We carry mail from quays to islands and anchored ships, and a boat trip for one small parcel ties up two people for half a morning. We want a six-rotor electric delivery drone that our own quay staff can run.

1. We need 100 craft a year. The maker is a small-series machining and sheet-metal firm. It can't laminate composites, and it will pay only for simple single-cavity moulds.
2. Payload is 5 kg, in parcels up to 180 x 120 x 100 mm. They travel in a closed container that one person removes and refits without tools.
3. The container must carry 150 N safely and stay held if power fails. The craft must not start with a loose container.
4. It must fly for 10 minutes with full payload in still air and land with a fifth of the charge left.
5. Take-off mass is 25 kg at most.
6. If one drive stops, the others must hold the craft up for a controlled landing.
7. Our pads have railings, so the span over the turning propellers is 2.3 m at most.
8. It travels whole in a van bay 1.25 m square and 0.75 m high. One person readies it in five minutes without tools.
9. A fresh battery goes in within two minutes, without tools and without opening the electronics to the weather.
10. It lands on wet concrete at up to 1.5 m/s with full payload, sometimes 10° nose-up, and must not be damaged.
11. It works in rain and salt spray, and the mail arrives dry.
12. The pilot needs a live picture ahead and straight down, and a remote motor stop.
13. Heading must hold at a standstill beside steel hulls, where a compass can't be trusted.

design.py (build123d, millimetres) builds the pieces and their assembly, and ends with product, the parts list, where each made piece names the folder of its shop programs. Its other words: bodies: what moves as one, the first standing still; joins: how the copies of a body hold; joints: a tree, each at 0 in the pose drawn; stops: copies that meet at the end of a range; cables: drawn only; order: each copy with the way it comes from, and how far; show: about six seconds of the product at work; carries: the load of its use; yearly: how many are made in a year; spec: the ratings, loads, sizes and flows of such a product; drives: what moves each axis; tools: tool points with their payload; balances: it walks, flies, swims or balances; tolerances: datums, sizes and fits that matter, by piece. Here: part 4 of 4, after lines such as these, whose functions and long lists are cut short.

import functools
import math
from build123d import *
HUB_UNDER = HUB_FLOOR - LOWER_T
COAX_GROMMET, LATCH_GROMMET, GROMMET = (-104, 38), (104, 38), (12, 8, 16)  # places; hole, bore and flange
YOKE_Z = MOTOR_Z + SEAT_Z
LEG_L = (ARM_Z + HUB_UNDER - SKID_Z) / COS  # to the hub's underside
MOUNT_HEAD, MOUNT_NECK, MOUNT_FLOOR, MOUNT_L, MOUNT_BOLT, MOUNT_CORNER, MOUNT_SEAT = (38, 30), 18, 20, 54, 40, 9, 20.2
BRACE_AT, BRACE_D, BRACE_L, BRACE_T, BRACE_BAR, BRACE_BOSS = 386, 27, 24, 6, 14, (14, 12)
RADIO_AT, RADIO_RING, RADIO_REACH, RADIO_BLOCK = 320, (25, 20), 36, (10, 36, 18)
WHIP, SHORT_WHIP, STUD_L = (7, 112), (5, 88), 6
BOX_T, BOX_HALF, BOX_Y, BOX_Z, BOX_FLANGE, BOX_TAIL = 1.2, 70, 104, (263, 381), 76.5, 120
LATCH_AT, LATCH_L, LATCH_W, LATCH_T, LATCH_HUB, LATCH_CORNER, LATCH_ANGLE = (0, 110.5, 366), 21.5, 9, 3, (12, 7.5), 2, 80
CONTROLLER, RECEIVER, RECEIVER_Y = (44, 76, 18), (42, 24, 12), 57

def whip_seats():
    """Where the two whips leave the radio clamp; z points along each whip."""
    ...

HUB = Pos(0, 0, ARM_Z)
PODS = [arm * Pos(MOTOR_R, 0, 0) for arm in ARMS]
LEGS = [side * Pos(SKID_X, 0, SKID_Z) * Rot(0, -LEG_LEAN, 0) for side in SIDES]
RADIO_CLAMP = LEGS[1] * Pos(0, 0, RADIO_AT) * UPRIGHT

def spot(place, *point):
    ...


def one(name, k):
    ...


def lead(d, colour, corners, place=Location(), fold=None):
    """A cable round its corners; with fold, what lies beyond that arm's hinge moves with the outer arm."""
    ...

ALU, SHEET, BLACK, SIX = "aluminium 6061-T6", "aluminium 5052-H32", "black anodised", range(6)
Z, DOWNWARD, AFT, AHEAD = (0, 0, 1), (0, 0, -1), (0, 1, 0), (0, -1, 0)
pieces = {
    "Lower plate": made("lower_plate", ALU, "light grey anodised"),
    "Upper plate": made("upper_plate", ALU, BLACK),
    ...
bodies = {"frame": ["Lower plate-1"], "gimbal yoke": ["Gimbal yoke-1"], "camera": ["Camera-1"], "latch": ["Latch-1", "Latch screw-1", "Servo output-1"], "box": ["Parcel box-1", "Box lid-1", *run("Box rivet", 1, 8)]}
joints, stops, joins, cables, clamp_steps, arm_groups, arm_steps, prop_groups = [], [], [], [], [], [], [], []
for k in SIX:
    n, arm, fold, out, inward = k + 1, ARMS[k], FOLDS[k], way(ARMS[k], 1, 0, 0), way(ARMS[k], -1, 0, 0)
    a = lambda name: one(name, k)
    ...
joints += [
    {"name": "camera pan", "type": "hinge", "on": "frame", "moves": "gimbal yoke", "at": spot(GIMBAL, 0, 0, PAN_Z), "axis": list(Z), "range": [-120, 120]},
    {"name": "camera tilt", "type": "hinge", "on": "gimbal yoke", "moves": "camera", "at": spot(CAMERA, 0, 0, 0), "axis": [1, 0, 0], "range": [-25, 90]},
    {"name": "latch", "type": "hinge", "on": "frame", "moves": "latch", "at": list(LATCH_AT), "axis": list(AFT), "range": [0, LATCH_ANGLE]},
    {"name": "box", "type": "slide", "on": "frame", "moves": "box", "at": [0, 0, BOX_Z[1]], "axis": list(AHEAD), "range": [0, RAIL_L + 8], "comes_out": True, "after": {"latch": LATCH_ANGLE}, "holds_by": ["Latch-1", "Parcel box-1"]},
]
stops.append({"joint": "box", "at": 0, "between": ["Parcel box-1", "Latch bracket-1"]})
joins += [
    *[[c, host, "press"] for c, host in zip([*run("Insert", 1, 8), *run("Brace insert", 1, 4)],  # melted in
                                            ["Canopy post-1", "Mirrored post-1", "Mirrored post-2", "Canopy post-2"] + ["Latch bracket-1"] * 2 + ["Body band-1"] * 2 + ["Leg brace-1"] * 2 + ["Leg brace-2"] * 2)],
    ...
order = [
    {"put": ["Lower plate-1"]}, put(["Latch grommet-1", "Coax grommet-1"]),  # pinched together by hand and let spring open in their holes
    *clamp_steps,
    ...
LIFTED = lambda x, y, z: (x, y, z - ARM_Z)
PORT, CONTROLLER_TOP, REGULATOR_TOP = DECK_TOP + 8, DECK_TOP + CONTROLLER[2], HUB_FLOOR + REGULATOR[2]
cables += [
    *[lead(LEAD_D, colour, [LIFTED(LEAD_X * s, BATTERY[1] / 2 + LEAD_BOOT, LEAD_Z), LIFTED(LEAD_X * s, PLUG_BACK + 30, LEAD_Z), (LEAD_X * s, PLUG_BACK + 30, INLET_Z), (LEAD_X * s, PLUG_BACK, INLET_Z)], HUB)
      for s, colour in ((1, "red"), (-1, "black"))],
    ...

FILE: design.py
for seat, shift in zip(whip_seats(), (-1.2, 1.2)):
    top = lambda z: LIFTED(*spot(RADIO_CLAMP * seat.location, 0, 0, z))
    leg = lambda length, aside: LIFTED(*spot(LEGS[1], -4 + 2 * shift, -aside, length))
    cables.append(lead(1.8, "black", [top(-STUD_L - 1), top(-RADIO_BLOCK[2] - 14), leg(BRACE_AT - 18, 24), leg(BRACE_AT + 24, 24), leg(BRACE_AT + 60, 12), leg(LEG_L - MOUNT_L - 20, 12), (COAX_GROMMET[0] + shift, COAX_GROMMET[1] + 1, HUB_UNDER - 16),
                                      (COAX_GROMMET[0] + shift, COAX_GROMMET[1] + 1, 10), (-85, 52 + shift, 28), (-52, 49 + 2 * shift, PORT + 2), (-RECEIVER[0] / 2, 49 + 2 * shift, PORT + 2)], HUB))


def spun(turns):
    return {f"rotor {k + 1}": (-360 if k % 2 else 360) * turns for k in SIX}


product = {
    "name": "Six-rotor postal drone",
    "yearly": 100,
    "pieces": pieces,
    "bodies": bodies,
    "joins": joins,
    "joints": joints,
    "stops": stops,
    "tolerances": {"together": [["Fold fork", "Fold tongue"]]},  # the pin's hole is reamed through both while a taper ring holds them in line, and they stay a pair
    "drives": [
        *[{"joint": f"rotor {k + 1}", "by": [one("Stator", k), one("Magnet ring", k)], "rated": 1.3, "peak": 3, "speed": 38400} for k in SIX],
        {"joint": "camera pan", "by": ["Gimbal base-1", "Gimbal yoke-1"], "rated": 0.03, "peak": 0.05, "speed": 90},
        {"joint": "camera tilt", "by": ["Gimbal yoke-1", "Camera-1"], "rated": 0.03, "peak": 0.05, "speed": 90},
        {"joint": "latch", "by": ["Servo-1", "Servo output-1"], "rated": 0.65, "peak": 2, "speed": 300},
    ],
    "tools": [{"on": "Parcel box-1", "at": [0, 0, sum(BOX_Z) / 2], "payload_kg": 5}],
    "balances": True,
    "cables": cables,
    "order": order,
    "show": [
        {"move": {**spun(2), "camera tilt": 30}, "seconds": 1.2},
        {"move": {**spun(6), "camera pan": 60}, "seconds": 1.4, "steady": True},
        {"move": {**spun(10), "camera pan": -60, "camera tilt": 80}, "seconds": 1.4, "steady": True},
        {"move": {**spun(11), "camera pan": 0, "camera tilt": 0}, "seconds": 1},
        {"move": {"latch": LATCH_ANGLE}, "seconds": 0.5},
        {"move": {"box": 170}, "seconds": 1.2},  # drawn out by hand
    ],
    "carries": [{"on": ["Parcel box-1"], "newtons": 150}],  # three times the rated parcel
    "spec": {
        "grams": 15000,
        "volts": 44.4,
        "loads": [{"on": one("Bell", k), "newtons": 117, "way": list(Z), "at": spot(PODS[k], 0, 0, YOKE_Z)} for k in (0, 1)],  # a rotor's full thrust
    },
}
